Kick-off: reconfigurable continuous track robot

Our locomotion group needs a small crawler for obstacle trials. It runs on one endless track, which it can set to a chosen shape as it goes and then drive along. The group wants to study how few powered axes such a machine can manage with. We will build two a year.

What it must do:
- Climb a single step of 180 mm and cross a gap of 220 mm.
- Travel at 100 mm/s or more on a level floor, and back out under its own power. Courses are straight, so steering is not required.
- Hold whatever shape it has taken with the power off.
- Use no more than four motors or servos. Later trials may want a longer robot, and that number must not rise with length.

Limits:
- Laid out straight, it must pass a duct 140 mm wide and 120 mm high, and fit a 750 mm carrying case.
- Mass 3 kg at most, because one person lifts it on and off the course all day.
- It works on dry floors, timber and rubble, indoors. No water.

Power and control:
- The supply is 7.4 V. The pack must charge inside the robot, within three hours, from the chargers we own: 8.4 V, 0.7 A, with a three-way balance lead at 2.5 mm pitch (JST XH).
- It must run for 15 minutes at its highest continuous draw.
- The operator uses our two-channel 2.4 GHz transmitters.

Cost: aim for 900 euros of materials and bought parts per robot. There is no tooling budget. Students will assemble and repair it with hand tools, and must be able to replace a damaged piece of track between runs.

Processes and suppliers are open.

The designer's answer:

**A beam that the robot lays for itself**

The gap gives the first load case. Just before the robot tips, half of it hangs over the edge. With a mass budget of 2.6 kg that is 12.8 N at about 160 mm, so one track joint must hold 2.1 N m.

The step gives the angle. If the front rises at 40 degrees, 280 mm of a 540 mm wheelbase must leave the ground to reach 180 mm, and the weight sits almost over the bend. At 60 degrees only 208 mm leaves the ground, and the centre of mass stays about 80 mm behind the bend. So I want joints that lock straight or bent by 20 degrees, three bent ones making the ramp.

Powered hinges in the body would do this, but every added length adds motors. An actuator in each track link is worse. Instead, each link gets passive lockers, and one servo at the front sets them as they pass. They keep their state along the lower run and are released at the rear.

The weight of an overhang only tries to open a joint outward. The lock can therefore be a strut in compression, and the joint stays free to fold inward, as it must on a sprocket. Each link carries two lockers. The left one stops the next link at +20 degrees, the right one at 0. With both parked, the end faces meet at -20. The nose works 8 mm from the hinge line, so 2.1 N m gives 262 N, or 10.5 MPa on its 5 by 5 mm section. The heel bears on the link's wall, and the eye is loose, so the 2 mm dowel stays out of the load path.

A bow of 0.5 mm spring wire throws each locker over centre. It rests only set or parked, needs no power, and the servo may move at any moment.

**How many links round a sprocket**

Links are 30 mm long. Six round a sprocket put the hinge line 26 mm from the axle, and the lockers' driving pins reach 9 mm inside that, to 17 mm. The motor beside the axle reaches 20.7 mm down, so they collide. Ten links make the robot over 120 mm high, which fails the duct. Eight fit, and take four teeth each on a stock 32-tooth sprocket for 6.35 mm chain. Each link has two printed rollers on either edge to engage it. The loop is then 2 × 540 + 8 × 30 = 1320 mm, exactly 44 links.

Arms outside the sprockets carry curved lips that keep the links on the teeth. The lips end 36 degrees below the housing's axis, so that the track can rear up steeply.

**Drive**

In the worst case the track hauls the whole weight, 25.5 N, or 26.8 N at my 2.73 kg tally. One turn feeds 240 mm, an effective radius of 38.2 mm. An axle rated at 0.55 N m pulls 14.4 N, so one drive is not enough. Two give 28.8 N, and 47 N at their peak of 0.9 N m; whether the rated pull also covers the track's friction has to be measured. Each is a 20 mm gearmotor, 90 rpm at 6 V, with a stock 16:48 gear pair. The axle turns at 180 degrees/s, which is 120 mm/s.

At peak torque the teeth push with 50 N, 7.5 mm from the motor's face. That bends the 4 mm shaft with 60 MPa, which steel carries. The pinion's teeth lie next to the cheek to keep that lever short. Each axle runs in four 696 bearings, two in the housing and two in the arms.

The servo slides a wedge on two rods, 5.5 mm each way. A toggle resists with about 3 N mm at a 10 mm arm, so even with friction the push is about 1 N. The servo gives 0.06 N m on a pinion of 7 mm radius, 8.6 N. Wedge and release ramps slope both ways, so the robot can back.

**A spine that follows**

A rigid chassis could not follow the bent track. I use seven links and two end housings, all at 60 mm pitch, with pivots that stop at 22 degrees each way. A carbon tube, 2 mm outside and 1 mm inside, springs them straight. Bent evenly, 22 degrees in 60 mm is a radius of 156 mm and 0.64% strain. I estimate 0.9% at the sharpest place, against about 1.2% at break. A 3 mm tube would strain half as much again and break. The tube runs through two eyes on each link, because with one in the middle the links could fold into a zigzag without bending it.

**Making two a year**

Eighty-eight links a year do not pay for a mould, and there is no tooling budget. With about 0.8 kg in the ends and the spine, the 3 kg limit leaves 50 g a link. Aluminium weighs more than twice as much as resin in the same shape, which would break that limit. Links and lockers are printed in resin for their small noses and pockets, then the knuckles and dowel seats are reamed. Housings, spine links, supports and arms are PETG filament prints, with bearing seats reamed. The motor's pilot is reamed in the same jig, which fixes the gear centres. The selector and release are PA12, for wear. Only hubs, axles, pins and rods are cut from metal. Gears, sprockets, motors and bearings are stock, which serves the cost aim.

**Power and leads**

Two 1100 mAh cells ride on the sixth spine link, and the board and receiver on the seventh. One radio channel drives the servo. The other drives both motors through a single bridge, since the track keeps them in step; that also saves a second driver. The charging socket opens to the side. The rear motor's pair snaps into a groove along the spine, with slack in each of the first six links; the other leads hang in bights at the pivots that they pass. They cross the rows of driving pins only within the spine's height or just above it.

**Assembly and service**

Lockers and springs go into the links first, then each end is built up. The spine is joined, its tube threaded and its leads plugged in. The lower run is pinned on the bench, the spine laid on it and the other links wrapped round. One master pin with a clip at each end closes the track, and the arms go on last. To replace a link, a student opens the track at the master pin and drives out the damaged link's own pins with a punch. Another 60 mm of spine needs four more track links, a longer tube and longer leads, but no motor.

**Check against the brief**

- Step, 180 mm: to be tested. The balance works on paper; grip on the edge is unknown.
- Gap, 220 mm: to be tested. The front axle is 270 mm from the middle, so the nose should land before the robot tips. Once both ends are supported, the locks do not resist sagging in the middle; that waits for the catch below.
- Speed: to be tested. The motors' nominal speed gives 120 mm/s, and the track's own friction will take some of that.
- Backing: to be tested. The ramps allow it, but links laid at the rear while backing are free, so no shape can be laid that way.
- Shape held without power: missed in part. The locks should hold loads that open the joints, though the resin's strength and creep have to be tested under load, but only the soft spine resists folding them inward. Before release, every link needs a catch against inward folding that lets go before either sprocket; it has still to be worked out, is not yet in the model, adds cost, and may weigh only about 4.5 g a link (the drives' rated 28.8 N hauls 2.93 kg without friction, which leaves 0.2 kg over 44 links). Or would your trials accept a shape that is locked one way only?
- Actuators: met, three, and a longer robot needs no more, though its extra weight would soon call for stronger ones.
- Width: met, 120 mm over the axle ends, limit 140. Height: met, at most 107 mm of 120. Length: met, 644 mm of 750.
- Mass: to be weighed. My tally runs about 5% over the 2.6 kg budget, at 2.73 kg, and the catches may bring it to 2.93 kg of the 3 kg allowed.
- Running time: met by calculation, 1.1 Ah at 3.4 A is 19 minutes against 15.
- Charging: met by calculation, 1.1 Ah at 0.7 A is 1.6 hours, which leaves 1.4 of your three for the tail. It fits your balance lead.
- Supply: met, two 3.7 V cells in series give 7.4 V.
- Radio: two channels are enough, but the receiver must match your transmitters' protocol; which is it?
- Dry use: met, no water is asked for. Rubble: to be tested; nothing is sealed, so grit may jam lockers or gears, which would then need covers.
- Repair between runs: to be tested. It needs only hand tools, but most links are held by pressed pins that must be driven out.
- Cost, 900 euros: not costed; a priced parts list is due before release. Printing, stock drive parts and the single bridge serve it.

The robot cannot steer, which your courses allow. Other weak spots stay open. Nothing senses the links, so a command may take effect one link late. Five bent joints in a row pass the arms; more do not, and the operator must count them. Both call for a link sensor that times the servo and blocks a sixth bend, which the model lacks. A stalled motor draws 2.9 A through a 2 A plug, so the controller holds the two motors to 2.7 A together, which is 1.35 A each while the track keeps them in step; its firmware is still to be written and tried on the bench. A motor that jams alone could still take more than 2 A, so each needs its own limit.

design.py (build123d, millimetres) builds the pieces and their assembly, and ends with product, the parts list, where each made piece names the folder of its shop programs. Its other words: bodies: what moves as one, the first standing still; joins: how the copies of a body hold; joints: a tree, each at 0 in the pose drawn; stops: copies that meet at the end of a range; loops: pins that close a linkage; couples: gears, screws, belts and cables; followers: pushed along until they touch; springs: their two ends; cables: drawn only; order: each copy with the way it comes from, and how far; show: about six seconds of the product at work; pushed: stays until it is moved on; bends: pressed aside as the other moves; yearly: how many are made in a year; spec: the ratings, loads, sizes and flows of such a product; drives: what moves each axis. Part 1 of 3:

FILE: design.py
"""Reconfigurable continuous track robot: one lockable track round a flexible spine."""

import math

from build123d import *


def sin(degrees):
    return math.sin(math.radians(degrees))


def cos(degrees):
    return math.cos(math.radians(degrees))


def tan(degrees):
    return math.tan(math.radians(degrees))


def polar(radius, degrees, centre=(0, 0)):
    return centre[0] + radius * cos(degrees), centre[1] + radius * sin(degrees)


UP, DOWN = (Align.CENTER, Align.CENTER, Align.MIN), (Align.CENTER, Align.CENTER, Align.MAX)

# Fits and fasteners
PLAY = 0.3
PUSH = 0.1
LEAD_IN = 0.4
PIN_D, KNURL_D, KNURL_L = 3, 3.06, 3.5  # hinge pins and guide rods are knurled on the end that goes in last
PIN_TIGHT, PIN_SLIP, PIN_FREE = 2.98, 3, 3.1
ROD_SLIDE = 3.2
M3, M3_CLEAR, M25, M25_CLEAR, M2, M2_CLEAR = 3, 3.4, 2.5, 2.9, 2, 2.4
M25_SINK_D, M25_SINK_H = 5.6, 1.55  # ISO 10642
ST29_PILOT, ST29_CLEAR, ST22_PILOT, ST22_CLEAR = 2.45, 3.2, 1.9, 2.4
INSERT_D, INSERT_L = 4, 5
NUT_AF, NUT_SUNK, HEAD_D, HEAD_SUNK = 5.7, 2.5, 6, 2

# Track link: x from hinge to hinge, z toward the inside of the loop, _Y sizes from the middle plane
LINKS, PITCH, LINK_Y, TREAD, KNUCKLE_R = 44, 30, 46, 14, 4.5
FREE, STRAIGHT, BENT, WRAP = -20, 0, 20, 45  # folds of a joint: on its stop, on either locker, on a sprocket
OVERFOLD, PIN_ROOM = 6, 2.9  # leave the inner end faces their play on a sprocket
TREAD_EDGE = 1.5
LOBE_Y, LOBE_Z, LOBE_W, LOBE_R, LOBE_EDGE = 38, -3, 23, 7, 2.5  # the tread ends in a round lobe on each flank
APRON_Y, APRON_R, APRON_PAST = 27, 13, 8  # an apron shuts the joint; it reaches so many degrees past the hinge
HINGE_R = PITCH / 2 / sin(WRAP / 2)
APOTHEM = PITCH / 2 / tan(WRAP / 2)
INNER_KNUCKLE_Y = (21.3, 33)
FLOOR_Z, BRIDGE_Z, BRIDGE_X = -11.2, 0, 17
POCKET_L, POCKETS = 14, ((26, 31.5, FLOOR_Z), (39.5, 44, -7))  # from y, to y, floor
PIN_SUNK = 0.5
HINGE_PIN_L = 2 * (LINK_Y - PIN_SUNK)
CLIP_GROOVE, CLIP_SLOT, CLIP_D, CLIP_T, CLIP_END = 2.3, 0.65, 6, 0.6, 1.2  # two DIN 6799 clips on the master pin, which opens the track
MASTER, MASTER_PIN_L = LINKS - 2, 2 * (LINK_Y + PLAY + CLIP_T + CLIP_END)
CLIPS_Z = (CLIP_END, MASTER_PIN_L - CLIP_END - CLIP_T)

# Locker and what it meets in the next link
LOCKER_X, LOCKER_Y, LOCKER_SWING, LOCKER_PLAY, HEEL = 12, 15.5, 32, 0.2, 3
BAY_Y, BAY_Z, LOCKER_Z, LOCKER_TALL = INNER_KNUCKLE_Y[0] + PLAY, -10.7, (-10.5, -0.3), 12.5
NOSE_W, NOSE_H, NOSE_PAST = 5, 5, 3
NOSE_L = PITCH + NOSE_PAST - LOCKER_X
TRIP_D, TRIP_ARM, TRIP_TOP = 4, 10, 9  # the driving pin
PARKED_Y = LOCKER_Y - TRIP_ARM * sin(LOCKER_SWING) + NOSE_W / 2 * cos(LOCKER_SWING)  # of that pin's axis
RIB_T, RIB_FOLD, RIB_LEAD, RIB_LAND, RIB_BEVEL, ANVIL_R = 1.6, 32, 0.3, 0.3, 2, 10.9
NOSE_POCKET, NOSE_POCKET_Y = 7.3, 3.8
DOWEL_D, DOWEL_L, DOWEL_Z, PUNCH_D = 2, 16, -12.8, 1.2
LOCKER_EYE = DOWEL_D + PLAY  # so wide that the heel, not the dowel, takes the nose's load

# Toggle spring between a locker's lever and a post of the link
# Its dead point lies where the nose is already over the pocket, so no locker rests over the rib.
DEAD_SWING, LEVER_L, LEVER_BOSS, LEVER_Z = 22, 7, 5.6, -1.7
POST_Y, POST_HALF, POST_END, NOTCH_W = 1.3, 1.6, 13.6, 0.8
TOGGLE_WIRE, TOGGLE_BOW, TOGGLE_R, TOGGLE_KNEE, TOGGLE_LEG, TOGGLE_Z = 0.5, 11, 1.5, 1, 5, -0.6
TOGGLE_FREE = 9.6  # between its legs, before it is fitted
TOGGLE_SPAN = math.dist((0, POST_Y), polar(LEVER_L, DEAD_SWING - LOCKER_SWING - 90, (0, LOCKER_Y))) + NOTCH_W - TOGGLE_WIRE

# Sprocket and chain form: ANSI 25 chain
CHAIN_PITCH, TEETH, ROLLER_D, CHAIN_W = 6.35, 32, 3.2, 3.2
SPROCKET_R = CHAIN_PITCH / 2 / sin(180 / TEETH)
SPROCKET_D, SPROCKET_T, SEAT_R, FLANK = 68, 2.5, 1.7, 30
SPROCKET_BORE, BOLT_PCD, BOLTS, HOLE_PCD, HOLES, HOLE_D = 12.7, 19.56, 4, 38.1, 8, 3.4
BOLTS_AT = [polar(BOLT_PCD / 2, (k + 0.5) * 360 / BOLTS) for k in range(BOLTS)]
CLOCK_AT, CLOCK_L, CLOCK_DEEP, CLOCK_SLIP = (-BOLT_PCD / 2, 0), 6, 4, 3.05  # a dowel keeps an axle's two sprockets in step
SPROCKET_Y = LINK_Y + (CHAIN_W - SPROCKET_T) / 2
ROLLER_Z = APOTHEM - SPROCKET_R * cos(180 / TEETH)
FORM_Y, FORM_R, FORM_PLATE_R, FORM_UNDER, FORM_LEAD = 51, 37, 2.8, 1.5, 0.9

# End housings: the axle at the origin, x away from the spine
BEAM_X, WING_TENON_H, INSERT_STEP = (-51.5, -35.5), 8, 8
BEAM_MID, BEAM_L = sum(BEAM_X) / 2, BEAM_X[1] - BEAM_X[0]
CHEEK_Y, CHEEK_T, CHEEK_R, CHEEK_BOSS_R = 26, 5, 23.5, 13
CHEEK_OUT = CHEEK_Y + CHEEK_T
SEAT_BOSS_D, SEAT_BOSS_H, MOTOR_SUNK = 20, 2, 1.5
SHOE_X, FRONT_SHOE_Z, WALL_H, WALL_R, WEB_H, ACCESS_D = -51, -2.5, 45, 10, 26, 6.5
HOUSING_EYE_X, BEAM_GROOVE_Y = -42, 23
GUIDES, GUIDE_L = ((17.5, -1.5), (17.5, -8.5)), 60

# Gears, axle and 696 bearing
PINION_TEETH, GEAR_TEETH, CENTRES, BACKLASH, PRESSURE = 16, 48, 25.4, 0.06, 20
MODULE = 25.4 / 32  # stock gears of 32 diametral pitch
RATIO = GEAR_TEETH / PINION_TEETH
AXLE_D, AXLE_MID_D, AXLE_Y, FLAT_DEEP, FLAT_L = 6, 7, 60, 0.5, 6
GEAR_W, FLANGE_D, NOSE_D, INNER_NOSE, PILOT_D, PILOT_L = 6.35, 26, 8, 1, 12.67, 2.3
PINION_HUB_D, PINION_HUB_L, PINION_W, PINION_GAP = 10.5, 5, 7, 0.5  # its teeth lie next to the cheek
PINION_L = PINION_HUB_L + PINION_W
PINION_Y = CHEEK_OUT + PINION_GAP + PINION_L
HUB_SCREW_L, PINION_SCREW_L, BUTTON_SCREW_L, GEAR_SCREW_L = 8, 4, 10, 16
EDGE = 0.3
BEARING_D, BEARING_W, BEARING_RACE, BEARING_GAP, BEARING_SEAT, BEARING_WINDOW = 15, 5, 8.9, 0.1, 14.95, 13
SHOULDER_Y = CHEEK_OUT - BEARING_W
FLANGE_Z, FLANGE_TOP = INNER_NOSE + GEAR_W, SPROCKET_Y - CHEEK_OUT
SET_SCREW_Z = (FLANGE_Z + FLANGE_TOP) / 2

# Retainer arms: the axle at the origin, x away from the spine
ARM_Y, ARM_T, ARM_W, ARM_HUB_D, ARM_TAIL = 51.5, 6.5, 12, 23, 2
RIM_R, LIP_R, LIP_TIP = 40, 37.6, 1.8
LIP_Y, RIM_RELIEF = LINK_Y + CHAIN_W, 0.5  # with the track's side play taken up, the master pin passes the lip and the chain forms pass the rim
LIP_FLARE, LIP_FLARE_ANGLE = 4, 18  # both ends of a lip lead a slack link in
SPOKE_ROOT, SPOKE_TIP, SPOKE_T = 2, 13, 4
LIP_END = 36  # so far below the housing's axis; a link then passes at up to 62 degrees to the housing, as five bent joints in a row need
FRONT_RIM, FRONT_SPOKES = (-96, 24), (-79, 6)
REAR_RIM, REAR_SPOKES = (-56, 56), (-46, 0, 46)
STUB_R, STUB_W, STUB_END = 50, 8, 2  # the rear arm's middle spoke runs on across the track's edge, and fends it off walls
FRONT_LIP, REAR_LIP = (-LIP_END, FRONT_RIM[1]), (-LIP_END, LIP_END)
HUB_L = ARM_Y - CHEEK_OUT

# Spine link: fork at x = 0, tongue at x = SPINE_PITCH
SPINE_PITCH, SPINE_R, TONGUE_Y, FORK_Y, FORK_L, FORK_GAP = 60, 8, 10, 15, 11, 0.5
SKID_L, SKID_RISE, SKID_TIP = 7, 3, 1.5  # ahead of each ear of a link's fork
CROSS_W, TENON_W, TENON_H, TENON_L = 14, 9, 5.5, 2
SPINE_POCKETS, SPINE_POCKET_Y, SPINE_FLOOR = ((14, 26), (34, 51)), 7, 3
TENON_Z = TENON_H / 2 - SPINE_R
PIVOT_L = 30
SPINE_BEND, FINGER_L, FINGER_Y, FINGER_EASE, WINDOW_L, STOP_Z = 22, 12, (0, 6.5), 0.15, 15.5, 5.5  # a finger in a window stops each pivot
GROOVE_Y, GROOVE_W, GROOVE_Z, GROOVE_ENTRY, LIPS_Z, LIPS_SLIT = -5.3, 3.4, 3, (21, 31), 6.5, 1.2  # the open way for leads, and the lips that they snap past

# Spring rod. Two eyes on each link keep the spine from folding into a zigzag. It floats in their upright slots, so a sharp bend at one pivot spreads over its neighbours
ROD_D, ROD_BORE, ROD_L, ROD_RELIEF = 2, 1, 500, (3, 1.5)
ROD_SLOT, FRONT_SLOT, REAR_SLOT = (11, 13), (11, 14), (13, 14)  # lowest and highest place of its axis; the end eyes keep its tails off the front beam, the rear axle and the upper run
EYE_T, EYE_W, EYE_ROOF, ROD_EYE, EYE_CROWN = 4, 7, 3.5, 2.3, 0.4
LINK_EYES_X = (SPINE_PITCH / 4, 3 * SPINE_PITCH / 4)
ROD_FIXED, ROD_NOSE = 6, 13.5  # located between that link's eyes, the straight rod stands so far out of the front housing's
COLLAR_D, COLLAR_L, COLLAR_SEAT, COLLAR_GAP = 5.5, 6, 2.1, 0.8  # a collar beside each of those eyes leaves it free to tilt and rise

# Side supports
SUPPORT_Y, SUPPORT_T, SUPPORT_H, NECK_W, SHOE_W, SHOE_H, FLARE_R = 33, 5, 48, 14.5, 26, 10, 5
SUPPORT_SCREW_L, SMALL_SCREW_L = 13, 9.5
HOLDER_TOP, HOLDER_R = 23, 4.5  # the seventh link's two holders carry the upper run over board and receiver
FOOT_Z, FOOT_R = -16, 6.5  # their round feet keep the lower run's driving pins off that link

# 20D gear motor
MOTOR_D, MOTOR_FLATS, GEARBOX_L, MOTOR_L, MOTOR_BOSS_D, MOTOR_BOSS_L = 20, 15.4, 19, 44, 7, 0.5
SHAFT_D, SHAFT_L, SHAFT_IN, MOTOR_HOLES, MOTOR_THREAD_L, TERMINAL_X, TERMINAL_L = 4, 18, 5, 15, 4.5, 7, 3
MOTOR_ANGLE, MOTOR_PILOT, MOTOR_SCREW_L = 205, 7.02, 6
MOTOR_AT, MOTOR_Y = polar(CENTRES, MOTOR_ANGLE), CHEEK_Y + MOTOR_SUNK

# Micro servo (MG90S size), from the underside of its lugs
SERVO_L, SERVO_W, SERVO_BELOW, SERVO_ABOVE, SERVO_BOSS = 22.8, 12.2, 16, 6.5, 10.5
LUG_L, LUG_T, LUG_HOLES, SERVO_OFFSET, SERVO_Z, POST_T, POST_H = 32.2, 2.5, 27.8, 5.4, 11.1, 7.5, 8
SPLINE_D, SPLINE_DEEP, SPLINE_TEETH, SPLINE_TOP = 4.8, 0.3, 20, 14

# Selector button and parking ramps; each is sloped both ways, so the track can back
RACK_MODULE, SERVO_TEETH, RACK_X, RACK_W, RACK_ADDENDUM, RACK_BACKLASH = 1, 14, 11, 7, 0.8, 0.15
SERVO_PINION_R = RACK_MODULE * SERVO_TEETH / 2
RACK_ROOT = SERVO_Z - SERVO_PINION_R - 1.25 * RACK_MODULE
STROKE, OVERTRAVEL, BODY_R, CAM_R, BUTTON_BOTTOM = 5.5, 1.2, 26, 30.9, -12.5
TRAVEL = STROKE + OVERTRAVEL
WEDGE_GAP, WEDGE_TIP = 1.5, 3
WEDGE_Y = PARKED_Y - TRIP_D / 2 - WEDGE_GAP
WEDGE = ((WEDGE_TIP, RACK_ROOT), (WEDGE_Y, -7), (WEDGE_Y, -8.5), (WEDGE_TIP, -18))  # half width, height
RAMP_Y, RAMP_MOUTH, RAMP_ANGLE, RAMP_SLOPE, RAMP_FOOT_R = PARKED_Y + TRIP_D / 2 + PLAY, 22, 12, 30, 26.5
RAMP_L = 1 + (RAMP_MOUTH - RAMP_Y) / tan(RAMP_SLOPE)
RAMP = ((RAMP_Y, 1), (RAMP_MOUTH, RAMP_L), (CHEEK_Y, RAMP_L + CHEEK_Y - RAMP_MOUTH))  # y, and how far from the hump's middle
RELEASE_X, RELEASE_Z, RELEASE_NOTCH = 13, (-12, 9), 8

# Electrics
CELL_D, CELL_L, CELL_X, CELL_EDGE = 17, 52, 32, 2.5  # 17500 cell in its sleeve
CELL_CAP, CELL_WAIST = 4.5, 0.4  # its protection board lies under the sleeve at the rear end
CRADLE_L, CRADLE_WALL, CRADLE_H, CRADLE_LIP, CRADLE_SEAT, LEAD_WAY = 36, 1.2, 5, 2.2, 0.05, 3.6
CRADLE_W = CELL_D + 2 * PUSH
CELL_Y, CELL_Z = SUPPORT_Y - CRADLE_W / 2, CRADLE_WALL + CELL_D / 2
TIE_W, TIE_T, TIE_STEP, TIE_HEAD = 2.5, 1, 30, (4.5, 4, 3)
RECEIVER, RECEIVER_X, RECEIVER_Z, RECEIVER_EDGE, RECEIVER_NOSE = (30, 11, 15), 20.5, 7, 2, (10, 2.5)
RECEIVER_Y, RECEIVER_PLUG_Z = SUPPORT_Y - RECEIVER[1] / 2, (RECEIVER[2] - RECEIVER_NOSE[1]) / 2  # outside the row of driving pins
RECEIVER_SEAM, BIND_D, BIND_AT, LAMP_D, LAMP_AT = 0.4, 3.5, (7, 5.5), 2, (2, 5.5)
AERIAL_D, AERIAL_L, AERIAL_IN, AERIAL_HOLE, AERIAL_AT, AERIAL_SLOPE = 1.2, 17, 3, 1.25, (-12, 7.5), 16
SHELF_L, SHELF_W, SHELF_T = 20, 8, 2
SERVO_PLUG, SERVO_PITCH, SERVO_PLUG_IN, SERVO_PLUG_STEP, SERVO_PLUG_GRIP = (2.6, 7.9, 14), 2.54, 8, 3.6, 0.04  # JR servo plug
BOARD_L, BOARD_W, BOARD_T, BOARD_R, BOARD_X, BOARD_Z = 46, 18, 1.6, 1.5, 29, 10.5
BOARD_HOLES, BOARD_RESTS = ((-20, 6.1), (17.8, 6.1)), ((-19, -7.7), (17.8, -7.7))
HOLDER_L, HOLDER_RIM = 46.5, 3  # the board's front end stands out over the front housing's shoe
STANDOFF_D, STANDOFF_H, REST_D = 5, 3, 2.4
BOARD_Y = SUPPORT_Y + SUPPORT_T + STANDOFF_H
HOLDER_WINDOWS = (((-22.1, -13), (-6.3, 3.5)), ((-13.5, -4.4), (-9, 5.7)), ((0.3, 14.7), (-9.2, -3.5)), ((4.2, 12.8), (3.6, 9.3)))  # round the plugs
SWITCH_BODY, SWITCH_PLATE, SWITCH_HOLES, SWITCH_Z = (10.6, 5.8, 6), (19.5, 5.8, 0.5), 15, -16.5  # SS-12F15
KNOB, KNOB_OUT, KNOB_TRAVEL = 3, 4, 3
# JST plugs on their headers: ways, pitch, wall beyond the end pins, depth, height
BATTERY_PLUG, MOTOR_PLUG, RADIO_PLUG, SWITCH_PLUG = (2, 3.96, 1.95, 8.5, 16.5), (2, 2, 1.95, 4.5, 8), (3, 2, 1.95, 4.5, 8), (2, 1.5, 1.5, 3.5, 5.6)
# They stand on the board's back, toward the spine: the middle of each row of pins, and the way that it runs
PLUGS = {
    "J1": (BATTERY_PLUG, (-17.8, -1.7), 0), "J6": (BATTERY_PLUG, (-8.8, 0.5), 0), "J2": (MOTOR_PLUG, (11.4, -6.6), 0), "J3": (MOTOR_PLUG, (3.6, -6.6), 0),
    "J4": (RADIO_PLUG, (8.5, 6.8), 180), "J5": (SWITCH_PLUG, (-10, -6.6), 0),
}
PLUG_KEY, BATTERY_PIN_HOLE = 0.6, 1.7
# JST XH balance socket, the standard of 2-cell LiPo chargers. It stands on the board's face and opens outward, past the track's edge
CHARGE_SOCKET, SOCKET_KEY_SIDE, SOCKET_WALL, SOCKET_FLOOR, SOCKET_PIN = (3, 2.5, 2.45, 5.75, 7), 2.35, 0.8, 1.5, 0.64
HEADERS = PLUGS | {"J7": (CHARGE_SOCKET, (19.4, -2.8), -90)}
PACK_D, WIRE_D, SIGNAL_D, PACK_BEND, WIRE_BEND, SIGNAL_BEND = 1.6, 1.4, 1.1, 5, 5.5, 4  # silicone cores of 22, 24 and 28 AWG
SWITCH_WAY_Y, SWITCH_WAY_W = 28.7, 2.4  # a groove under the cradle for the switch's pair

LOWER_FOLDS = [STRAIGHT, STRAIGHT, FREE, FREE, FREE, BENT, BENT, STRAIGHT, STRAIGHT, STRAIGHT, BENT, STRAIGHT, BENT, STRAIGHT, FREE, STRAIGHT, STRAIGHT]
LOWER, WRAPPED, GROUND_LINK = len(LOWER_FOLDS) + 1, 4, 9
FRONT_FOLD, REAR_FOLD = 14, 9  # of the joints that are leaving and entering the sprockets
ROD_HEIGHTS = [13.8, 11, 11.3, 11.1, 11, 11.1, 12.3, 12.3, 11.8, 11.7, 12.8, 13, 13, 12.7, 11, 11]  # where the rod settles in its slots, from the rear
SPROCKET_TEETH_ON = {"front": 5, "rear": 22}  # teeth from the lowest wrapped link to the set screw

# The work: what the joints now on the front sprocket are set to, and those that the selector meets next
SET_FOLDS, SELECTED = [STRAIGHT, STRAIGHT, STRAIGHT], [BENT, STRAIGHT, FREE, FREE]
LAID_FOLDS = (SET_FOLDS + SELECTED)[:WRAPPED]
FULL_TURN, TURN_STEP = 96, 6
SPINE_SLOPES = [
    [26, 6, -3, -10, -5, 0, 15, 30, 29],
    [29, 8, -3, -13, -5, 1, 14, 29, 25],
    [31, 9, 3, -18, -5, 2, 14, 26, 25],
]
UPPER_SLOPES = [
    [24, 19, 11, 5, 1, 0, 0, 2, 5, 8, 8, 8, 10, 14, 17, 17, 16, 13],
    [26, 21, 14, 8, 4, 2, 1, 3, 5, 8, 7, 7, 8, 12, 15, 15, 14, 11],
    [27, 22, 14, 8, 4, 2, 1, 2, 4, 7, 6, 6, 7, 11, 14, 14, 13, 11],
]


def side(y):
    """The side-view plane at y; extrusions from it run toward -y."""
    return Plane.XZ.offset(-y)


def sector(radius, angles):
    """A slice of a disc between two angles."""
    with BuildSketch() as slice_:
        with BuildLine():
            ends = [polar(radius, a) for a in angles]
            Polyline(ends[0], (0, 0), ends[1])
            ThreePointArc(ends[1], polar(radius, sum(angles) / 2), ends[0])
        make_face()
    return slice_.sketch


def gear_outline(module, teeth, backlash):
    """An involute spur gear with a tooth on +x."""
    pitch_r = module * teeth / 2
    base, tip, root = pitch_r * cos(PRESSURE), pitch_r + module, pitch_r - 1.25 * module

    def involute(r):
        angle = math.acos(min(base / r, 1))
        return math.degrees(math.tan(angle) - angle)

    def half(r):
        return 90 / teeth - math.degrees(backlash / 2 / pitch_r) + involute(pitch_r) - involute(r)

    foot, step = max(base, root), 360 / teeth
    radii = [foot + (tip - foot) * (k / 4) ** 1.5 for k in range(5)]
    with BuildSketch() as outline:
        with BuildLine():
            for a in (k * step for k in range(teeth)):
                for way in (-1, 1):
                    Spline(*(polar(r, a + way * half(r)) for r in radii))
                    if root < foot:
                        Line(polar(root, a + way * half(foot)), polar(foot, a + way * half(foot)))
                ThreePointArc(polar(tip, a - half(tip)), polar(tip, a), polar(tip, a + half(tip)))
                ThreePointArc(polar(root, a + half(foot)), polar(root, a + step / 2), polar(root, a + step - half(foot)))
        make_face()
    return outline.sketch


def spline_outline(grow=0):
    """The serration of the servo's output."""
    with BuildSketch() as outline:
        Polygon(*(polar(SPLINE_D / 2 + grow - k % 2 * SPLINE_DEEP, k * 180 / SPLINE_TEETH) for k in range(2 * SPLINE_TEETH)), align=None)
    return outline.sketch


# ---------------------------------------------------------------- track


def knuckle_seat(x, way):
    """Room for the neighbour's knuckle: open to the inside, and led in from the outside at the wrap angle."""
    r = KNUCKLE_R + PLAY
    with BuildSketch() as seat:
        with Locations((x, 0)):
            Circle(r)
            Rectangle(2 * r, 2 * r, align=(Align.CENTER, Align.MIN))
            Rectangle(2 * r, TREAD, rotation=-way * WRAP, align=(Align.CENTER, Align.MAX))
    return seat.sketch


def anvil(fold):
    """The face on which the nose of the link before lands at that fold."""
    with BuildSketch() as face:
        with Locations(polar(NOSE_PAST, -fold)):
            Rectangle(ANVIL_R, -FLOOR_Z, rotation=-fold, align=(Align.MIN, Align.MAX))
        Circle(ANVIL_R, mode=Mode.INTERSECT)
        with Locations((NOSE_PAST, 0)):
            Rectangle(ANVIL_R, -FLOOR_Z, align=(Align.MIN, Align.MAX))
        Polygon(*((z * tan(FREE / 2), z) for z in (FLOOR_Z + NOSE_PAST, FLOOR_Z)), (NOSE_PAST, FLOOR_Z), (NOSE_PAST, FLOOR_Z + NOSE_PAST), align=None)
        with Locations((NOSE_POCKET, 0)):
            Rectangle(2 * ANVIL_R, 4 * ANVIL_R, align=(Align.MIN, Align.CENTER), mode=Mode.SUBTRACT)
    return face.sketch


def notch():
    """The seat of a toggle spring's leg, open toward +x."""
    with BuildSketch() as seat:
        Circle(NOTCH_W / 2)
        Rectangle(2 * NOTCH_W, NOTCH_W, align=(Align.MIN, Align.CENTER))
    return seat.sketch


def lobe():
    """The tread's round end on the left flank."""
    with BuildPart() as pad:
        with BuildSketch(Plane.XY.offset(-TREAD)):
            with Locations((PITCH / 2, LINK_Y)):
                RectangleRounded(LOBE_W, LINK_Y / 2, LOBE_R, align=(Align.CENTER, Align.MAX))
        extrude(amount=TREAD + LOBE_Z)
        chamfer(pad.edges().group_by(Axis.Z)[0], LOBE_EDGE)
    return pad.part


def make_track_link():
    outer, inner = TREAD * tan(-FREE / 2), KNUCKLE_R * tan((WRAP + OVERFOLD) / 2)
    rib_y = LOCKER_Y - PLAY
    anvil_w = INNER_KNUCKLE_Y[0] - rib_y
    knuckles = ((0, 1, INNER_KNUCKLE_Y, PIN_FREE), (PITCH, -1, (INNER_KNUCKLE_Y[1] + PLAY, LINK_Y), PIN_SLIP))
    with BuildPart() as link:
        # Half the block: its end faces meet outside the hinge on the free stop, and inside it just past the wrap
        with BuildSketch(side(LINK_Y)) as block:
            Polygon((0, 0), (outer, -TREAD), (PITCH - outer, -TREAD), (PITCH, 0), (PITCH - inner, KNUCKLE_R), (inner, KNUCKLE_R), align=None)
            chamfer(block.vertices().group_by(Axis.Y)[0].sort_by(Axis.X)[0], TREAD_EDGE)
            with Locations((0, 0), (PITCH, 0)):
                Circle(PIN_ROOM, mode=Mode.SUBTRACT)
        extrude(amount=LINK_Y)
        # The lobes scallop the flank, and leave a notch at each joint
        with Locations((0, LOBE_Y, -TREAD)):
            Box(PITCH, LINK_Y - LOBE_Y, TREAD + LOBE_Z, align=Align.MIN, mode=Mode.SUBTRACT)
        add(lobe())
        # Between the notches an apron shuts the joint. On the free stop it lies in a slot of the link before, clear of the lockers
        with BuildSketch(side(APRON_Y)):
            add(sector(APRON_R, (-90 - APRON_PAST, -90 - FREE)))
            Rectangle(2 * TREAD, 2 * (PLAY - LOCKER_Z[0]), rotation=-FREE, mode=Mode.SUBTRACT)
        extrude(amount=APRON_Y)
        with BuildSketch(side(APRON_Y + PLAY)):
            with Locations((PITCH, LOCKER_Z[0])):
                Rectangle(2 * (APRON_R * sin(APRON_PAST - FREE) + PLAY), TREAD, align=(Align.CENTER, Align.MAX))
            with Locations((PITCH, 0)):
                Circle(APRON_R + PLAY, mode=Mode.INTERSECT)
        extrude(amount=APRON_Y + PLAY, mode=Mode.SUBTRACT)
        # Seats for the neighbours' knuckles
        for x, way, (y0, y1), _ in knuckles:
            extrude(side(y1 + PLAY) * knuckle_seat(PITCH - x, -way), y1 - y0 + 2 * PLAY, dir=(0, -1, 0), mode=Mode.SUBTRACT)
        # Locker bay, bridged over pivots and springs; heel and lever rock on its back wall. Pockets save weight
        with Locations((LOCKER_X - HEEL, 0, BAY_Z)):
            Box(PITCH, BAY_Y, BRIDGE_Z - BAY_Z, align=Align.MIN, mode=Mode.SUBTRACT)
        with Locations((BRIDGE_X, NOSE_POCKET_Y, FLOOR_Z)):
            Box(PITCH, BAY_Y - NOSE_POCKET_Y, KNUCKLE_R - FLOOR_Z, align=Align.MIN, mode=Mode.SUBTRACT)
        for y0, y1, floor in POCKETS:
            with Locations(((PITCH - POCKET_L) / 2, y0, floor)):
                Box(POCKET_L, y1 - y0, KNUCKLE_R - floor, align=Align.MIN, mode=Mode.SUBTRACT)
        # The post for the toggle springs
        with BuildSketch(Plane.XY.offset(BAY_Z)):
            with Locations((LOCKER_X - HEEL, 0)):
                Rectangle(POST_END - LOCKER_X + HEEL, POST_HALF, align=Align.MIN)
            with Locations(Pos(LOCKER_X, POST_Y) * Rot(0, 0, 90)):
                add(notch(), mode=Mode.SUBTRACT)
        extrude(amount=LEVER_Z - BAY_Z)
        # The dowel's seat, and a hole to punch it out through
        with Locations((LOCKER_X, LOCKER_Y, KNUCKLE_R)):
            CounterSinkHole(DOWEL_D / 2, DOWEL_D / 2 + LEAD_IN, KNUCKLE_R - DOWEL_Z, 90)
            Hole(PUNCH_D / 2, KNUCKLE_R + TREAD)
        # For the nose of the link before: a pocket to park in, the straight anvil, and the rib between them
        with Locations((0, NOSE_POCKET_Y, FLOOR_Z)):
            Box(NOSE_POCKET, rib_y - NOSE_POCKET_Y, LEVER_Z - FLOOR_Z, align=Align.MIN, mode=Mode.SUBTRACT)
            Box(NOSE_PAST, INNER_KNUCKLE_Y[0] - NOSE_POCKET_Y, 2 * TREAD, align=Align.MIN, mode=Mode.SUBTRACT)
        extrude(side(rib_y) * anvil(RIB_FOLD), RIB_T, dir=(0, -1, 0))
        # The rib's edge leads a nose to either side
        with BuildSketch((Rot(0, RIB_FOLD, 0) * Plane.XY).offset(-NOSE_PAST)):
            Polygon((NOSE_PAST, rib_y - RIB_LEAD), (NOSE_PAST + 2 * RIB_LEAD, rib_y), (NOSE_PAST, rib_y), align=None)
            Polygon((NOSE_PAST, rib_y - RIB_LEAD - RIB_LAND), (NOSE_PAST, rib_y - RIB_T), (NOSE_PAST + RIB_BEVEL, rib_y - RIB_T), align=None)
        extrude(amount=-ANVIL_R, mode=Mode.SUBTRACT)
        # Own knuckles
        for x, way, (y0, y1), _ in knuckles:
            with BuildSketch(side(y1)):
                with Locations((x + way * KNUCKLE_R / 2, KNUCKLE_R / 2)):
                    Rectangle(KNUCKLE_R, KNUCKLE_R)
                with Locations((x, 0)):
                    Circle(KNUCKLE_R)
            extrude(amount=y1 - y0)
        # Chain form: two rollers, the outer plate, and a roof over the teeth that runs inside the retainer's lip
        rollers = [(PITCH / 2 + way * CHAIN_PITCH / 2, ROLLER_Z) for way in (-1, 1)]
        with BuildSketch(side(FORM_Y)):
            with Locations(*rollers):
                Circle(ROLLER_D / 2)
            with Locations((PITCH / 2, FORM_UNDER)):
                Rectangle(CHAIN_PITCH + 2 * FORM_PLATE_R, TREAD, align=(Align.CENTER, Align.MAX))
            with Locations((PITCH / 2, APOTHEM)):
                Circle(FORM_R, mode=Mode.INTERSECT)
        extrude(amount=FORM_Y - LINK_Y)
        with BuildSketch(side(FORM_Y)):
            with Locations((PITCH / 2, ROLLER_Z)):
                SlotCenterToCenter(CHAIN_PITCH, 2 * FORM_PLATE_R)
                Rectangle(CHAIN_PITCH + 2 * FORM_PLATE_R, ROLLER_Z - FORM_UNDER, align=(Align.CENTER, Align.MAX))
        extrude(amount=FORM_Y - LINK_Y - CHAIN_W)
        # A bevel on the plate leads the link onto the teeth
        with BuildSketch(Plane.YZ):
            y, z = LINK_Y + CHAIN_W, ROLLER_Z + FORM_PLATE_R
            Polygon((y, z - FORM_LEAD), (y + FORM_LEAD, z), (y, z), align=None)
        extrude(amount=PITCH, mode=Mode.SUBTRACT)
        mirror(about=Plane.XZ)
        # The pin comes from the left, and finds a lead-in on every knuckle
        for x, _, (y0, y1), bore in knuckles:
            with Locations(*(Plane((x, y, 0), z_dir=(0, 1, 0)) for y in (y1, -y0))):
                CounterSinkHole(bore / 2, bore / 2 + LEAD_IN, y1 - y0, 90)
        # The left anvil stands further out, and stops the joint bent
        extrude(side(INNER_KNUCKLE_Y[0]) * anvil(BENT), anvil_w, dir=(0, -1, 0))
    return link.part


def make_locker():
    """. The left one, set; it swings about z. Its strut carries the lock's load straight from nose to heel."""
    lever, boss_r = DEAD_SWING - 90, HEEL - LEVER_BOSS * sin(LOCKER_SWING - DEAD_SWING)
    boss = polar(LEVER_BOSS, lever)
    with BuildPart() as locker:
        with Locations((-HEEL, 0, LOCKER_Z[0])):
            Box(HEEL + NOSE_L, NOSE_W, NOSE_H, align=Align.MIN)
            Box(HEEL + LOCKER_TALL, NOSE_W, LOCKER_Z[1] - LOCKER_Z[0], align=Align.MIN)
        with BuildSketch(Plane.XY.offset(LOCKER_Z[0])):
            Circle(HEEL - 2 * LOCKER_PLAY)
        extrude(amount=LOCKER_Z[1] - LOCKER_Z[0])
        # The lever for the toggle spring; its boss is the stop when parked
        with BuildSketch(Plane.XY.offset(LOCKER_Z[0])):
            Polygon((-HEEL, 0), polar(boss_r, lever - 90, boss), polar(boss_r, lever + 90, boss), (HEEL, 0), align=None)
            with Locations(boss):
                Circle(boss_r)
            with Locations(Pos(*polar(LEVER_L, lever)) * Rot(0, 0, lever)):
                add(notch(), mode=Mode.SUBTRACT)
        extrude(amount=LEVER_Z - LOCKER_Z[0])
        with Locations((TRIP_ARM, NOSE_W / 2, LOCKER_Z[1])):
            Cylinder(TRIP_D / 2, TRIP_TOP - LOCKER_Z[1], align=UP)
        with Locations((0, 0, LOCKER_Z[1])):
            CounterSinkHole(LOCKER_EYE / 2, LOCKER_EYE / 2 + EDGE, TREAD, 90)
    return locker.part


def make_right_locker():
    with BuildPart() as locker:
        add(mirror(make_locker(), Plane.XZ, mode=Mode.PRIVATE))
    return locker.part


def toggle_corner(span):
    """How far ahead of its legs the two arms of a toggle spring would meet."""
    centre = TOGGLE_BOW - TOGGLE_R
    return span / 2 / math.tan(math.atan2(span / 2, centre) - math.asin(TOGGLE_R / math.hypot(span / 2, centre)))


def make_toggle_spring():
    """. A wire bow that points along x; its two legs point down and press apart."""
    half = TOGGLE_SPAN / 2
    with BuildPart() as spring:
        with BuildLine() as path:
            corners = [(0, half, -TOGGLE_LEG), (0, half, 0), (toggle_corner(TOGGLE_SPAN), 0, 0), (0, -half, 0), (0, -half, -TOGGLE_LEG)]
            FilletPolyline(*corners, radius=(TOGGLE_KNEE, TOGGLE_R, TOGGLE_KNEE))
        with BuildSketch(Plane(corners[0])):
            Circle(TOGGLE_WIRE / 2)
        sweep(path=path.wire())
    return spring.part


def make_pin(length, d=PIN_D):
    """The knurled end is z = 0; the knurl is not drawn"""
    with BuildPart() as pin:
        Cylinder(d / 2, length, align=UP)
        chamfer(pin.edges().filter_by(GeomType.CIRCLE), d / 10)
    return pin.part


def make_hinge_pin():
    """Cut from rod. It slips through the knuckles, and is pressed flush until its knurl holds in the left one; the knurl is drawn as the band that it raises"""
    with BuildPart() as pin:
        add(make_pin(HINGE_PIN_L))
        with Locations((0, 0, EDGE)):
            Cylinder(KNURL_D / 2, KNURL_L - EDGE, align=UP)
    return pin.part


def make_master_pin():
    """. Plain, with a groove for a clip at each end."""
    with BuildPart() as pin:
        add(make_pin(MASTER_PIN_L))
        with Locations(*((0, 0, z + CLIP_T / 2) for z in CLIPS_Z)):
            add(make_ring(CLIP_D, CLIP_GROOVE, CLIP_SLOT, Align.CENTER), mode=Mode.SUBTRACT)
    return pin.part


def make_guide_rod():
    return make_pin(GUIDE_L)


# ---------------------------------------------------------------- drive


def tooth_gaps():
    """For each gap of the sprocket: tip, start, bottom and end of the roller's seat, tip."""
    seat = polar(SEAT_R, 90 + FLANK, (SPROCKET_R, 0))
    along = seat[0] * cos(FLANK) + seat[1] * sin(FLANK)
    tip = polar(math.sqrt(along**2 + (SPROCKET_D / 2) ** 2 - math.hypot(*seat) ** 2) - along, FLANK, seat)
    gap = [(tip[0], -tip[1]), (seat[0], -seat[1]), (SPROCKET_R - SEAT_R, 0), seat, tip]
    return [[(x * cos(a) - y * sin(a), x * sin(a) + y * cos(a)) for x, y in gap] for a in ((k + 0.5) * 360 / TEETH for k in range(TEETH))]


def make_sprocket():
    """A stock plate sprocket."""
    gaps = tooth_gaps()
    with BuildPart() as sprocket:
        with BuildSketch():
            with BuildLine():
                for gap, following in zip(gaps, gaps[1:] + gaps[:1]):
                    Line(*gap[:2])
                    ThreePointArc(*gap[1:4])
                    Line(*gap[3:])
                    RadiusArc(gap[4], following[0], -SPROCKET_D / 2)
            make_face()
            with PolarLocations(BOLT_PCD / 2, BOLTS, 180 / BOLTS):
                Circle(M3_CLEAR / 2, mode=Mode.SUBTRACT)
            with PolarLocations(HOLE_PCD / 2, HOLES):
                Circle(HOLE_D / 2, mode=Mode.SUBTRACT)
            with PolarLocations(BOLT_PCD / 2, BOLTS):
                Circle(CLOCK_SLIP / 2, mode=Mode.SUBTRACT)
        extrude(amount=SPROCKET_T)
        with Locations(Plane.XY.rotated((180, 0, 0))):
            CounterSinkHole(SPROCKET_BORE / 2, SPROCKET_BORE / 2 + EDGE, SPROCKET_T, 90)
    return sprocket.part


def flanged_hub(bolt_hole):
    """A flange between two pilots, on a nose that meets a bearing's inner ring at each end."""
    with BuildPart() as hub:
        with Locations((0, 0, INNER_NOSE)):
            Cylinder(PILOT_D / 2, FLANGE_TOP + PILOT_L - INNER_NOSE, align=UP)
        chamfer(hub.edges().filter_by(GeomType.CIRCLE), EDGE)
        with Locations((0, 0, FLANGE_Z)):
            Cylinder(FLANGE_D / 2, FLANGE_TOP - FLANGE_Z, align=UP)
        Cylinder(NOSE_D / 2, HUB_L, align=UP)
        with Locations(Plane.XY.rotated((180, 0, 0))):
            CounterSinkHole(AXLE_D / 2, AXLE_D / 2 + EDGE, HUB_L, 90)
        with Locations((0, 0, FLANGE_Z)), PolarLocations(BOLT_PCD / 2, BOLTS, 180 / BOLTS):
            Cylinder(bolt_hole / 2, FLANGE_TOP - FLANGE_Z, align=UP, mode=Mode.SUBTRACT)
        with Locations((*CLOCK_AT, FLANGE_TOP)):
            CounterSinkHole(PIN_D / 2, PIN_D / 2 + EDGE, CLOCK_DEEP + 1, 90)
        with Locations((0, 0, SET_SCREW_Z)):
            Cylinder(M3 / 2, FLANGE_D, rotation=(0, 90, 0), align=UP, mode=Mode.SUBTRACT)
    return hub.part


def make_hub():
    """. Tapped for the right sprocket's screws."""
    return flanged_hub(M3)


def make_gear_hub():
    """. The left sprocket's screws pass through it into the gear."""
    return flanged_hub(M3_CLEAR)


def make_gear():
    """. A stock hub gear, with the sprocket's bore and bolt circle."""
    with BuildPart() as gear:
        with BuildSketch():
            add(gear_outline(MODULE, GEAR_TEETH, BACKLASH))
            Circle(SPROCKET_BORE / 2, mode=Mode.SUBTRACT)
            with PolarLocations(BOLT_PCD / 2, BOLTS, 180 / BOLTS):
                Circle(M3 / 2, mode=Mode.SUBTRACT)
        extrude(amount=GEAR_W)
    return gear.part


def make_pinion():
    """. A stock pinion."""
    with BuildPart() as pinion:
        Cylinder(PINION_HUB_D / 2, PINION_HUB_L, align=UP)
        with BuildSketch(Plane.XY.offset(PINION_HUB_L)):
            add(gear_outline(MODULE, PINION_TEETH, BACKLASH))
        extrude(amount=PINION_W)
        with Locations((0, 0, PINION_L)):
            CounterSinkHole(SHAFT_D / 2, SHAFT_D / 2 + EDGE, PINION_L, 90)
        with Locations((0, 0, PINION_HUB_L / 2)):
            Cylinder(M3 / 2, PINION_HUB_D, rotation=(0, 90, 0), align=UP, mode=Mode.SUBTRACT)
    return pinion.part


def make_axle():
    with BuildPart() as axle:
        Cylinder(AXLE_D / 2, 2 * AXLE_Y)
        chamfer(axle.edges().filter_by(GeomType.CIRCLE), EDGE)
        Cylinder(AXLE_MID_D / 2, 2 * SHOULDER_Y)
        with Locations(*((AXLE_D / 2 - FLAT_DEEP, 0, way * (CHEEK_OUT + SET_SCREW_Z)) for way in (-1, 1))):
            Box(AXLE_D, AXLE_D, FLAT_L, align=(Align.MIN, Align.CENTER, Align.CENTER), mode=Mode.SUBTRACT)
    return axle.part


def retainer_lip(angles, inside):
    """The plan of a lip: an arc round the chain forms, flared at both ends. inside is the radius and the flare of its inner edge."""
    held = (angles[0] + LIP_FLARE_ANGLE, angles[1] - LIP_FLARE_ANGLE)
    with BuildSketch() as lip:
        with BuildLine():
            mouths = []
            for radius, flare in (inside, (RIM_R, LIP_R + LIP_FLARE + LIP_TIP - RIM_R)):
                ThreePointArc(*(polar(radius, a) for a in (held[0], sum(held) / 2, held[1])))
                mouths.append([polar(radius + flare, a) for a in angles])
                for root, mouth, way in zip(held, mouths[-1], (-90, 90)):
                    TangentArc(polar(radius, root), mouth, tangent=polar(1, root + way))
            for inner, outer in zip(*mouths):
                Line(inner, outer)
        make_face()
        fillet(lip.vertices().sort_by_distance((0, 0, 0))[-2:], LIP_TIP / 2)
    return lip.sketch


def retainer_arm(rim, spokes, lip):
    """Steadies the axle's end in a bearing, which centres its lip; that keeps the chain forms on the sprocket. z = 0 is its inner face."""
    with BuildPart() as arm:
        with BuildSketch(Plane.XY.offset(ARM_T)):
            for angle in spokes:
                Polygon((0, -SPOKE_ROOT / 2), (RIM_R, -SPOKE_TIP / 2), (RIM_R, SPOKE_TIP / 2), (0, SPOKE_ROOT / 2), rotation=angle, align=None)
            Circle((RIM_R + LIP_R) / 2, mode=Mode.INTERSECT)
        extrude(amount=-SPOKE_T)
        rim_face = Plane.XY.offset(RIM_RELIEF)
        with BuildSketch(rim_face):
            add(sector(RIM_R, rim))
            Circle(LIP_R, mode=Mode.SUBTRACT)
        extrude(amount=ARM_T - RIM_RELIEF)
        extrude(rim_face * retainer_lip(lip, ((LIP_R + RIM_R) / 2 + PLAY, 0)), ARM_T - RIM_RELIEF, dir=(0, 0, 1))
        extrude(rim_face * retainer_lip(lip, (LIP_R, LIP_FLARE)), ARM_Y + RIM_RELIEF - LIP_Y, dir=(0, 0, -1))
        with BuildSketch() as bar:
            RectangleRounded(ARM_TAIL - BEAM_X[0], ARM_W, ARM_TAIL, align=(Align.MAX, Align.CENTER))
            Circle(ARM_HUB_D / 2)
            fillet(bar.vertices().filter_by(lambda v: -ARM_HUB_D / 2 < v.X < 0), ARM_W)
        extrude(amount=ARM_T)
        # Seat of the 696 bearing, with a shoulder for its outer ring
        with Locations(Plane.XY.rotated((180, 0, 0))):
            CounterSinkHole(BEARING_SEAT / 2, BEARING_SEAT / 2 + LEAD_IN, BEARING_W, 90)
        Hole(BEARING_WINDOW / 2, 2 * ARM_T)
        with Locations((BEAM_MID, 0)):
            Box(BEAM_L + PLAY, WING_TENON_H + PLAY, TENON_L, align=UP, mode=Mode.SUBTRACT)
            with GridLocations(INSERT_STEP, 0, 2, 1):
                Hole(M3_CLEAR / 2, 2 * ARM_T)
    return arm.part


def make_front_arm_right():
    return retainer_arm(FRONT_RIM, FRONT_SPOKES, FRONT_LIP)


def make_front_arm_left():
    with BuildPart() as arm:
        add(mirror(make_front_arm_right(), Plane.XZ, mode=Mode.PRIVATE))
    return arm.part


def make_rear_arm():
    with BuildPart() as arm:
        add(retainer_arm(REAR_RIM, REAR_SPOKES, REAR_LIP))
        with BuildSketch() as stub:
            with Locations((LIP_R, 0)):
                Rectangle(STUB_R - LIP_R, STUB_W, align=(Align.MIN, Align.CENTER))
            fillet(stub.vertices().group_by(Axis.X)[-1], STUB_END)
        extrude(amount=ARM_T)
    return arm.part


# ---------------------------------------------------------------- spine


def rod_eye(low, high):
    """A lug about x = 0 with the spring rod's slot. Its ends cradle the tube and are crowned, so that it tilts without meeting an edge."""
    with BuildPart() as eye:
        with BuildSketch(Plane.YZ) as lug:
            Rectangle(EYE_W, high + EYE_ROOF, align=(Align.CENTER, Align.MIN))
            fillet(lug.vertices().group_by(Axis.Y)[-1], EYE_ROOF - 1)
        extrude(amount=EYE_T / 2, both=True)
        for way in (-1, 0, 1):
            width = ROD_EYE + 2 * EYE_CROWN * abs(way)
            with BuildSketch(Plane.YZ.offset(way * EYE_T / 2)):
                with Locations((0, (low + high) / 2)):
                    SlotCenterToCenter(high - low, width, rotation=90)
        loft(mode=Mode.SUBTRACT)
    return eye.part


def make_rod_collar():
    """. Open to one side: it is pushed over the threaded rod and glued."""
    with BuildPart() as collar:
        with BuildSketch():
            Circle(COLLAR_D / 2)
            with Locations((COLLAR_D / 2, 0)):
                SlotCenterToCenter(COLLAR_D, COLLAR_SEAT, mode=Mode.SUBTRACT)
        extrude(amount=COLLAR_L / 2, both=True)
    return collar.part


def lead_groove(x0, x1, y, lips):
    """An open groove along x; between the two lips' places it narrows to a slit that the leads snap through."""
    with BuildPart() as groove:
        with Locations((x0, y, GROOVE_Z)):
            Box(x1 - x0, GROOVE_W, SPINE_R - GROOVE_Z, align=(Align.MIN, Align.CENTER, Align.MIN))
        with Locations(*((lips[0], y + way * (GROOVE_W + LIPS_SLIT) / 2, LIPS_Z) for way in (-1, 1))):
            Box(lips[1] - lips[0], GROOVE_W, SPINE_R, align=(Align.MIN, Align.CENTER, Align.MIN), mode=Mode.SUBTRACT)
    return groove.part


def knuckle_bar(x, length):
    """A bar of the spine's height that ends round, about a pivot at x."""
    with BuildSketch() as bar:
        with Locations((x + length / 2, 0)):
            Rectangle(abs(length), 2 * SPINE_R)
        with Locations((x, 0)):
            Circle(SPINE_R)
            Circle(ROD_SLIDE / 2, mode=Mode.SUBTRACT)
    return bar.sketch

def fork(x):
    """Two ears round a pivot at x, with pockets for the lock nut and the screw's head."""
    with BuildPart() as ears:
        with BuildSketch(side(FORK_Y)):
            add(knuckle_bar(x, FORK_L))
        extrude(amount=2 * FORK_Y)
        with Locations((x, 0, 0)):
            Box(2 * (SPINE_R + FORK_GAP), 2 * (TONGUE_Y + PLAY), 2 * SPINE_R, mode=Mode.SUBTRACT)
        with BuildSketch(side(FORK_Y)):
            with Locations((x, 0)):
                RegularPolygon(NUT_AF / 2, 6, major_radius=False, rotation=90)
        extrude(amount=NUT_SUNK, mode=Mode.SUBTRACT)
        with Locations(Plane((x, -FORK_Y, 0), z_dir=(0, -1, 0))):
            Hole(HEAD_D / 2, HEAD_SUNK)
    return ears.part


def stop_window(x):
    """The room behind a fork at x for the tongue's finger, which stops on its roof and its floor."""
    with BuildPart() as window:
        with Locations((x, FINGER_Y[0] - PLAY, 0)):
            Box(WINDOW_L, FINGER_Y[1] - FINGER_Y[0] + 2 * PLAY, 2 * STOP_Z, align=(Align.MIN, Align.MIN, Align.CENTER))
    return window.part


def tongue(length):
    """A bar with chamfered flanks, whose round end at the origin goes into a fork along +x."""
    with BuildPart() as bar:
        with BuildSketch(side(TONGUE_Y)):
            add(knuckle_bar(0, -length))
        extrude(amount=2 * TONGUE_Y)
        chamfer([edge for flank in bar.faces().filter_by(Axis.Y) for edge in flank.outer_wire().edges()], LEAD_IN)
        with BuildSketch(side(FINGER_Y[1])):
            flank = [(x, (STOP_Z - FINGER_EASE - x * sin(SPINE_BEND)) / cos(SPINE_BEND)) for x in (SPINE_R / 2, FINGER_L)]
            Polygon(*((x, -z) for x, z in flank), *flank[::-1], align=None)
        extrude(amount=FINGER_Y[1] - FINGER_Y[0])
        # The leads wrap close round the pivot, and the rod clears the knuckle
        with BuildSketch(side(GROOVE_Y + GROOVE_W / 2)):
            Rectangle(SPINE_R, 2 * SPINE_R, align=(Align.MIN, Align.CENTER))
            Circle(GROOVE_Z, mode=Mode.SUBTRACT)
            with Locations((0, GROOVE_Z)):
                Rectangle(FORK_L, SPINE_R, align=(Align.MAX, Align.MIN))
        extrude(amount=GROOVE_W, mode=Mode.SUBTRACT)
        with Locations((0, 0, SPINE_R)):
            Box(2 * FORK_L, *ROD_RELIEF, align=DOWN, mode=Mode.SUBTRACT)
    return bar.part


def tenon(width, height, reach):
    """A bar across the robot, with a lead-in at both ends."""
    with BuildPart() as bar:
        Box(width, 2 * reach, height)
        chamfer([edge for end in bar.faces().filter_by(Axis.Y) for edge in end.edges()], LEAD_IN)
    return bar.part


def make_spine_link():
    middle = SPINE_PITCH / 2
    with BuildPart() as link:
        with Locations((SPINE_PITCH, 0, 0)):
            add(tongue(SPINE_PITCH - FORK_L + 2 * LEAD_IN))
        add(fork(0))
        # Skids lead the lower run's driving pins under the ears, where a sagging pivot meets a hump of free joints
        with BuildSketch(side(FORK_Y)):
            with Locations((FORK_L, -SPINE_R)):
                Polygon((0, 0), (SKID_L, SKID_RISE), (SKID_L, SKID_RISE + SKID_TIP), (0, SKID_RISE + SKID_TIP), align=None)
        extrude(amount=2 * FORK_Y)
        with Locations(*((x, 0, 0) for x in LINK_EYES_X)):
            add(rod_eye(*ROD_SLOT))
        add(stop_window(0), mode=Mode.SUBTRACT)
        # Cross arm, with a tenon and a screw for each side support
        with Locations((middle, 0, -SPINE_R)):
            Box(CROSS_W, 2 * SUPPORT_Y, SPINE_R, align=UP)
        with Locations((middle, 0, TENON_Z)):
            add(tenon(TENON_W, TENON_H, SUPPORT_Y + TENON_L - PUSH))
        with Locations(*(Plane((middle, way * (SUPPORT_Y + TENON_L), TENON_Z), z_dir=(0, way, 0)) for way in (-1, 1))):
            Hole(ST29_PILOT / 2, SUPPORT_SCREW_L)
        with BuildSketch(Plane.XY.offset(SPINE_R)):
            for x0, x1 in SPINE_POCKETS:
                with Locations(((x0 + x1) / 2, 0)):
                    RectangleRounded(x1 - x0, 2 * SPINE_POCKET_Y, 2)
            # Each eye stands on a pier that runs out from its pocket's end
            for x, way in zip(LINK_EYES_X, (-1, 1)):
                with Locations((x + way * (FORK_L - EYE_T) / 2, 0)):
                    Rectangle(FORK_L, EYE_W, mode=Mode.SUBTRACT)
        extrude(amount=SPINE_FLOOR - 2 * SPINE_R, mode=Mode.SUBTRACT)
        # The leads' groove, with a way into it from the cross arm
        add(lead_groove(0, SPINE_PITCH - FORK_L, GROOVE_Y, (FORK_L, SPINE_POCKETS[0][0])), mode=Mode.SUBTRACT)
        with Locations((GROOVE_ENTRY[0], GROOVE_Y, GROOVE_Z)):
            Box(GROOVE_ENTRY[1] - GROOVE_ENTRY[0], TONGUE_Y, SPINE_R, align=(Align.MIN, Align.MAX, Align.MIN), mode=Mode.SUBTRACT)
    return link.part


def post_outline(height):
    """A neck with a flared shoe at each end."""
    with BuildSketch() as outline:
        Rectangle(NECK_W, height - SHOE_H)
        with GridLocations(0, height - SHOE_H, 1, 2):
            Ellipse(SHOE_W / 2, SHOE_H / 2)
        fillet(outline.vertices().filter_by(lambda v: abs(abs(v.X) - NECK_W / 2) < 0.01), FLARE_R)
    return outline.sketch


def make_side_support():
    """Keeps the runs off the spine. z = 0 is its inner face."""
    with BuildPart() as support:
        with BuildSketch():
            add(post_outline(SUPPORT_H))
        extrude(amount=SUPPORT_T)
        with Locations((0, TENON_Z)):
            Box(TENON_W + 2 * PUSH, TENON_H + 2 * PUSH, TENON_L, align=UP, mode=Mode.SUBTRACT)
            Hole(ST29_CLEAR / 2, 2 * SUPPORT_T)
    return support.part


def make_switch_support():
    with BuildPart() as support:
        add(make_side_support())
        with Locations((0, SWITCH_Z)):
            Box(SWITCH_BODY[0] + 2 * PUSH, SWITCH_BODY[1] + 2 * PUSH, SUPPORT_T, align=UP, mode=Mode.SUBTRACT)
            with GridLocations(SWITCH_HOLES, 0, 2, 1):
                Hole(M2_CLEAR / 2, 2 * SUPPORT_T)
    return support.part


def holder_foot(top):
    """The strip of a holder that takes the cross arm's tenon; the lower run slides under its round end."""
    with BuildSketch() as foot:
        with Locations((0, FOOT_Z)):
            Rectangle(CROSS_W, top - FOOT_Z, align=(Align.CENTER, Align.MIN))
        fillet(foot.vertices().group_by(Axis.Y)[0], FOOT_R)
    return foot.sketch


def make_receiver_holder():
    """. The seventh link's left support: a back and a shelf for the receiver. z = 0 is its inner face; x points to the rear."""
    middle, low = SPINE_PITCH / 2 - RECEIVER_X, RECEIVER_Z - SHELF_T
    with BuildPart() as holder:
        with BuildSketch():
            with Locations((-CROSS_W / 2, low)):
                RectangleRounded(middle + (RECEIVER[0] + CROSS_W) / 2, HOLDER_TOP - low, HOLDER_R, align=Align.MIN)
            add(holder_foot(low + HOLDER_R))
        extrude(amount=SUPPORT_T)
        with Locations((middle, low)):
            Box(SHELF_L, SHELF_T, SHELF_W, align=(Align.CENTER, Align.MIN, Align.MAX))
        with Locations((0, TENON_Z)):
            Box(TENON_W + 2 * PUSH, TENON_H + 2 * PUSH, TENON_L, align=UP, mode=Mode.SUBTRACT)
            Hole(ST29_CLEAR / 2, 2 * SUPPORT_T)
    return holder.part


def make_board_holder():
    """The seventh link's right support: a tray whose rim frames the board. z = 0 is its inner face; the origin lies on the cross arm."""
    centre = (BOARD_X - SPINE_PITCH / 2, BOARD_Z)
    rear, low = centre[0] - BOARD_L / 2 - HOLDER_RIM, BOARD_Z - BOARD_W / 2 - HOLDER_RIM
    with BuildPart() as holder:
        with BuildSketch():
            with Locations((rear, low)):
                RectangleRounded(HOLDER_L, HOLDER_TOP - low, HOLDER_R, align=Align.MIN)
        extrude(amount=SUPPORT_T + STANDOFF_H + BOARD_T)
        with BuildSketch(Plane.XY.offset(SUPPORT_T)):
            with Locations(centre):
                RectangleRounded(BOARD_L + 2 * PLAY, BOARD_W + 2 * PLAY, BOARD_R + PLAY)
        extrude(amount=STANDOFF_H + BOARD_T, mode=Mode.SUBTRACT)
        with BuildSketch():
            add(holder_foot(TENON_Z + TENON_H))
        extrude(amount=SUPPORT_T)
        for (x0, x1), (y0, y1) in HOLDER_WINDOWS:
            with Locations((centre[0] + x0, centre[1] + y0)):
                Box(x1 - x0, y1 - y0, SUPPORT_T, align=Align.MIN, mode=Mode.SUBTRACT)
        with Locations((*centre, SUPPORT_T + STANDOFF_H)):
            with Locations(*BOARD_RESTS):
                Cylinder(REST_D / 2, STANDOFF_H, align=DOWN)
            with Locations(*BOARD_HOLES):
                Cylinder(STANDOFF_D / 2, STANDOFF_H, align=DOWN)
                Hole(ST22_PILOT / 2, SUPPORT_T + STANDOFF_H)
        with Locations((0, TENON_Z)):
            Box(TENON_W + 2 * PUSH, TENON_H + 2 * PUSH, TENON_L, align=UP, mode=Mode.SUBTRACT)
            Hole(ST29_CLEAR / 2, 2 * SUPPORT_T)
    return holder.part


def make_cell_cradle():
    """. A bed for a cell, with a way for its leads along the inner edge. Its collar slides onto the cross arm, and the side support holds it there; y points outward."""
    with BuildPart() as cradle:
        with Locations((0, SUPPORT_Y, CRADLE_WALL)):
            Box(CRADLE_L, CRADLE_W, 2 * CRADLE_WALL, align=(Align.CENTER, Align.MAX, Align.MAX))
            Box(CRADLE_L, CRADLE_W - LEAD_WAY, CRADLE_H - CRADLE_WALL, align=(Align.CENTER, Align.MAX, Align.MIN))
            Box(CROSS_W + 2 * (PUSH + CRADLE_WALL), SUPPORT_Y - TONGUE_Y, SPINE_R + 2 * (PUSH + CRADLE_WALL), align=(Align.CENTER, Align.MAX, Align.MAX))
        with Locations((0, CELL_Y, CELL_Z)):
            Cylinder(CELL_D / 2 + CRADLE_SEAT, CRADLE_L, rotation=(0, 90, 0), mode=Mode.SUBTRACT)
        with Locations((0, CELL_Y, CRADLE_LIP)):
            Box(CRADLE_L, CRADLE_W, CRADLE_H, align=(Align.CENTER, Align.MAX, Align.MIN), mode=Mode.SUBTRACT)
        Box(CROSS_W + 2 * PUSH, 2 * SUPPORT_Y, SPINE_R + 2 * PUSH, align=DOWN, mode=Mode.SUBTRACT)
        # On the right cradle this groove lies in front, and the tie across it holds the switch's pair
        with BuildSketch(Plane.YZ.offset(-CRADLE_L / 2)):
            with Locations((SWITCH_WAY_Y, -CRADLE_WALL)):
                Trapezoid(SWITCH_WAY_W + 2 * SIGNAL_D, SIGNAL_D, 45, align=(Align.CENTER, Align.MIN))
        extrude(amount=(CRADLE_L - CROSS_W) / 2 - PUSH - CRADLE_WALL, mode=Mode.SUBTRACT)
    return cradle.part
